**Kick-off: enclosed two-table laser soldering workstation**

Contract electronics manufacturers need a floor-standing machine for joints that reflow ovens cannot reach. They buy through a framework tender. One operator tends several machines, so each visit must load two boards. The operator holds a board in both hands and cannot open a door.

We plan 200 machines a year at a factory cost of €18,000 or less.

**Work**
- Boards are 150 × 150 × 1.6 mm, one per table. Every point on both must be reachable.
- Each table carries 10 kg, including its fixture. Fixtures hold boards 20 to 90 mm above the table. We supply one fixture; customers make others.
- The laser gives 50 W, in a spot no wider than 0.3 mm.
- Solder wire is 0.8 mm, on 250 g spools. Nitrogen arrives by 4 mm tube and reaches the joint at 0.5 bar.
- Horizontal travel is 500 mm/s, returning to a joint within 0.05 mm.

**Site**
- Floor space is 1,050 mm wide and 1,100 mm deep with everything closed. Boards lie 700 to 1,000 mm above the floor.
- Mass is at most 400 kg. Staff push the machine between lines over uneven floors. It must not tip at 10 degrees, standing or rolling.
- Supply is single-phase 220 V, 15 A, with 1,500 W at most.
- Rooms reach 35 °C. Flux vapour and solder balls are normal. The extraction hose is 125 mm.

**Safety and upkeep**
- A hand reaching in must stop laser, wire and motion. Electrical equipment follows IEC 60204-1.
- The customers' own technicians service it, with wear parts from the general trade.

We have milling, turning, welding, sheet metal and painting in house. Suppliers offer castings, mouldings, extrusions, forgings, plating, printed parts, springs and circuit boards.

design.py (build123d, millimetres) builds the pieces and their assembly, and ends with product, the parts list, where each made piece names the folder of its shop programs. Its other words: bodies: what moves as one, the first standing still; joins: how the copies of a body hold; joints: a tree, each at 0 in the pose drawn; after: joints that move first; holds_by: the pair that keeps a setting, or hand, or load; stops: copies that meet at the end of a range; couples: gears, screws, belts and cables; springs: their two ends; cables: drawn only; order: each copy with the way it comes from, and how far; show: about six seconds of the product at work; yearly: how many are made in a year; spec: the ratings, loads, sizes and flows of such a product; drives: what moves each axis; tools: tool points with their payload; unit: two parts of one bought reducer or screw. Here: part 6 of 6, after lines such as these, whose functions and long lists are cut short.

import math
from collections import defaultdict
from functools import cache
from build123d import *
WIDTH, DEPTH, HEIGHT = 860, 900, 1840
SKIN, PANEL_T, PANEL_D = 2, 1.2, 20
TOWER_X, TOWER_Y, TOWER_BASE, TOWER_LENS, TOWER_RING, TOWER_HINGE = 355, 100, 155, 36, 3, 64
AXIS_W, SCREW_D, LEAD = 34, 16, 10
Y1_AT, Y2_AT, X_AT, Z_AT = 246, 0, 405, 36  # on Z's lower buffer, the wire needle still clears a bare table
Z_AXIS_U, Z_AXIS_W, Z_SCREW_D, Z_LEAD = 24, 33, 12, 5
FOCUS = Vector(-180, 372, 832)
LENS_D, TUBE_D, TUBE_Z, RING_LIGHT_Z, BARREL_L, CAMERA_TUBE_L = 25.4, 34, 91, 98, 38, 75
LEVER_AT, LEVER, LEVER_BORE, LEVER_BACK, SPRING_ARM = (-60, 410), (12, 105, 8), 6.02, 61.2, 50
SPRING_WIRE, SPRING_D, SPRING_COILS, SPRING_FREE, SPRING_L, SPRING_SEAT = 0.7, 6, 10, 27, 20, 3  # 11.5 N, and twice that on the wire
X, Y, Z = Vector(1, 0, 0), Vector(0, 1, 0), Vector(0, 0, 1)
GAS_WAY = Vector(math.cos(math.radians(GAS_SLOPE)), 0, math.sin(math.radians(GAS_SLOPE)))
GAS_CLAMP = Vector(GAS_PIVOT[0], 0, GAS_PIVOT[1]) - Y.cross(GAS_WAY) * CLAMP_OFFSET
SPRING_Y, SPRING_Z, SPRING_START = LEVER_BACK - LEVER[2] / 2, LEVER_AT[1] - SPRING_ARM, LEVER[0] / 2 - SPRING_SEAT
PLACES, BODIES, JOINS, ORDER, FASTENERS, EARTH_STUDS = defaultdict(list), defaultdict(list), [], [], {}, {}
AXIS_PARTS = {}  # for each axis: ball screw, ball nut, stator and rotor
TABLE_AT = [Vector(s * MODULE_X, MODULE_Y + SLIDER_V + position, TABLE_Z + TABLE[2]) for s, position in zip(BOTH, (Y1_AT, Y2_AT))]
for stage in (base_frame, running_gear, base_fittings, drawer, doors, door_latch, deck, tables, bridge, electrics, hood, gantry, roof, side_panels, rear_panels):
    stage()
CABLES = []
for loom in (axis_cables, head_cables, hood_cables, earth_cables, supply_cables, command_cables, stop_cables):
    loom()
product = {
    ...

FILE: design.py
    "springs": [{"copy": "Pinch spring-1", "from": ["pinch lever", FOCUS + (LEVER_AT[0] + SPRING_START, SPRING_Y, SPRING_Z)], "to": ["Z", FOCUS + (LEVER_AT[0] + SPRING_START + SPRING_L, SPRING_Y, SPRING_Z)]}],
    "order": ORDER,
    # Mains, 220 V 15 A, 7 A running: cord, gland, main switch on the left leg, 10 A breaker, filter, terminals.
    #   Earth: a stud or screw of its own on backplate, base frame, deck, hood, isolator plate and inlet panel; a strap from each door, side panel,
    #     rear panel and the roof to a stud on its frame; the motors through their cables.
    #   Terminals feed the laser unit (300 W), the computer (200 W), the monitor (20 W) and the 24 V supply.
    #   Two poles of two contactors in series feed the four servo drives (1.6 A each, 5.8 A peak).
    # Y1, Y2, X, Z: drives 1 to 4, each by a motor cable (0.75 mm2), an encoder cable and a lead for its slot sensors: three, but two on Z, which homes on its upper limit.
    #   The Z cables run in the drag chain; the brake (24 V 0.3 A) has two cores of the motor cable, and drive 4 switches it.
    # 24 V 5 A: both safety relays, light curtain, interface board, two fans (on plugs), work lamp, side sockets, a lead to each servo drive for
    #   its sensors and the brake, and through the contactors' third poles the stepper drive (1.2 A; motor and encoder in one cable in the chain).
    # Interface board: reads the start, power and function buttons; switches tower, ring light and gas valve; one cable to the motion card.
    # Motion card: a pulse cable to each of the four servo drives and to the stepper drive, and a cable to the laser unit
    #   (trigger, 0 to 10 V power set-point, ready and fault).
    # Camera: USB, 5 V, from the computer, touch panel and fibre: from the laser unit.
    # Emergency stop, two channels: the stop button and both guard switches open the safety relay, which drops both contactors, and so all
    #   five drives, and opens the laser's interlock; the brake then holds Z. The power button resets it, by a lead to the stop button's cable.
    # Loading stop, two channels: the light curtain opens the curtain relay. At once it opens the laser's interlock, takes the stepper's enable
    #   and makes the servo drives brake; 0.1 s later it takes their torque off. Mains and positions are kept, and the start buttons' second
    #   contacts reset it, each by a lead of its own. Focus and X lie over 270 behind the beams; within 100 of them the drives hold a table to 30 mm/s and 75 N.
    "cables": CABLES,
    "couples": [
        *[{"follows": f"{axis} screw", "drive": axis, "ratio": -360 / (Z_LEAD if axis == "Z" else LEAD), "between": parts[:2], "unit": True} for axis, parts in AXIS_PARTS.items()],
        {"follows": "pinch roller", "drive": "wire feed", "between": ["Bearing 624 outer ring-1", "Feed roller-1"], "friction": True},
    ],
    # Thrust is 2 pi x motor torque x 0.9 / lead; the servos give three times their rated torque at peak.
    "drives": [
        *[{"joint": axis, "by": parts[2:], "rated": 360, "peak": 1080, "speed": 250 if axis == "Z" else 500, "brake": axis == "Z"} for axis, parts in AXIS_PARTS.items()],
        {"joint": "wire feed", "by": ["Feed stepper stator-1", "Feed stepper rotor-1"], "rated": 0.2, "peak": 0.3, "speed": 360},
    ],
    "tools": [
        {"on": "Lens tube-1", "at": FOCUS + Z * TUBE_Z, "payload_kg": 1},
        *[{"on": f"Table-{k + 1}", "at": top, "payload_kg": 10} for k, top in enumerate(TABLE_AT)],
    ],
    "spec": {"size": [WIDTH + 2 * PANEL_D, None, HEIGHT + TOWER_BASE + 3 * TOWER_LENS + 2 * TOWER_RING], "grams": 370000, "volts": 220, "watts": 1500,
             "flows": [{"of": "nitrogen", "bar": 0.5, "in": FOCUS + GAS_CLAMP + GAS_WAY * 15, "out": FOCUS + GAS_CLAMP - GAS_WAY * 55, "bore": 2.5}]},
    "show": [
        {"move": {"wire feed": 180}, "light": True, "seconds": 0.4},
        {"move": {"Z": 25, "X": 40, "Y1": -50}, "seconds": 0.4},
        {"move": {"Z": 0}, "seconds": 0.2},
        {"move": {"wire feed": 360}, "light": True, "seconds": 0.4},
        {"move": {"Z": 25, "X": 80, "Y1": -100}, "seconds": 0.4},
        {"move": {"Z": 0}, "seconds": 0.2},
        {"move": {"wire feed": 540}, "light": True, "seconds": 0.4},
        {"move": {"Z": 50}, "seconds": 0.4},
        {"move": {"X": 320, "Y1": -Y1_AT, "Y2": 230}, "seconds": 1.3},
        {"move": {"Z": -10}, "seconds": 0.4},
        {"move": {"Z": 40}, "seconds": 0.3},
        {"move": {"X": 0, "Y1": 0, "Y2": 0}, "seconds": 1.3},
        {"move": {"Z": 0}, "seconds": 0.4},
    ],
}
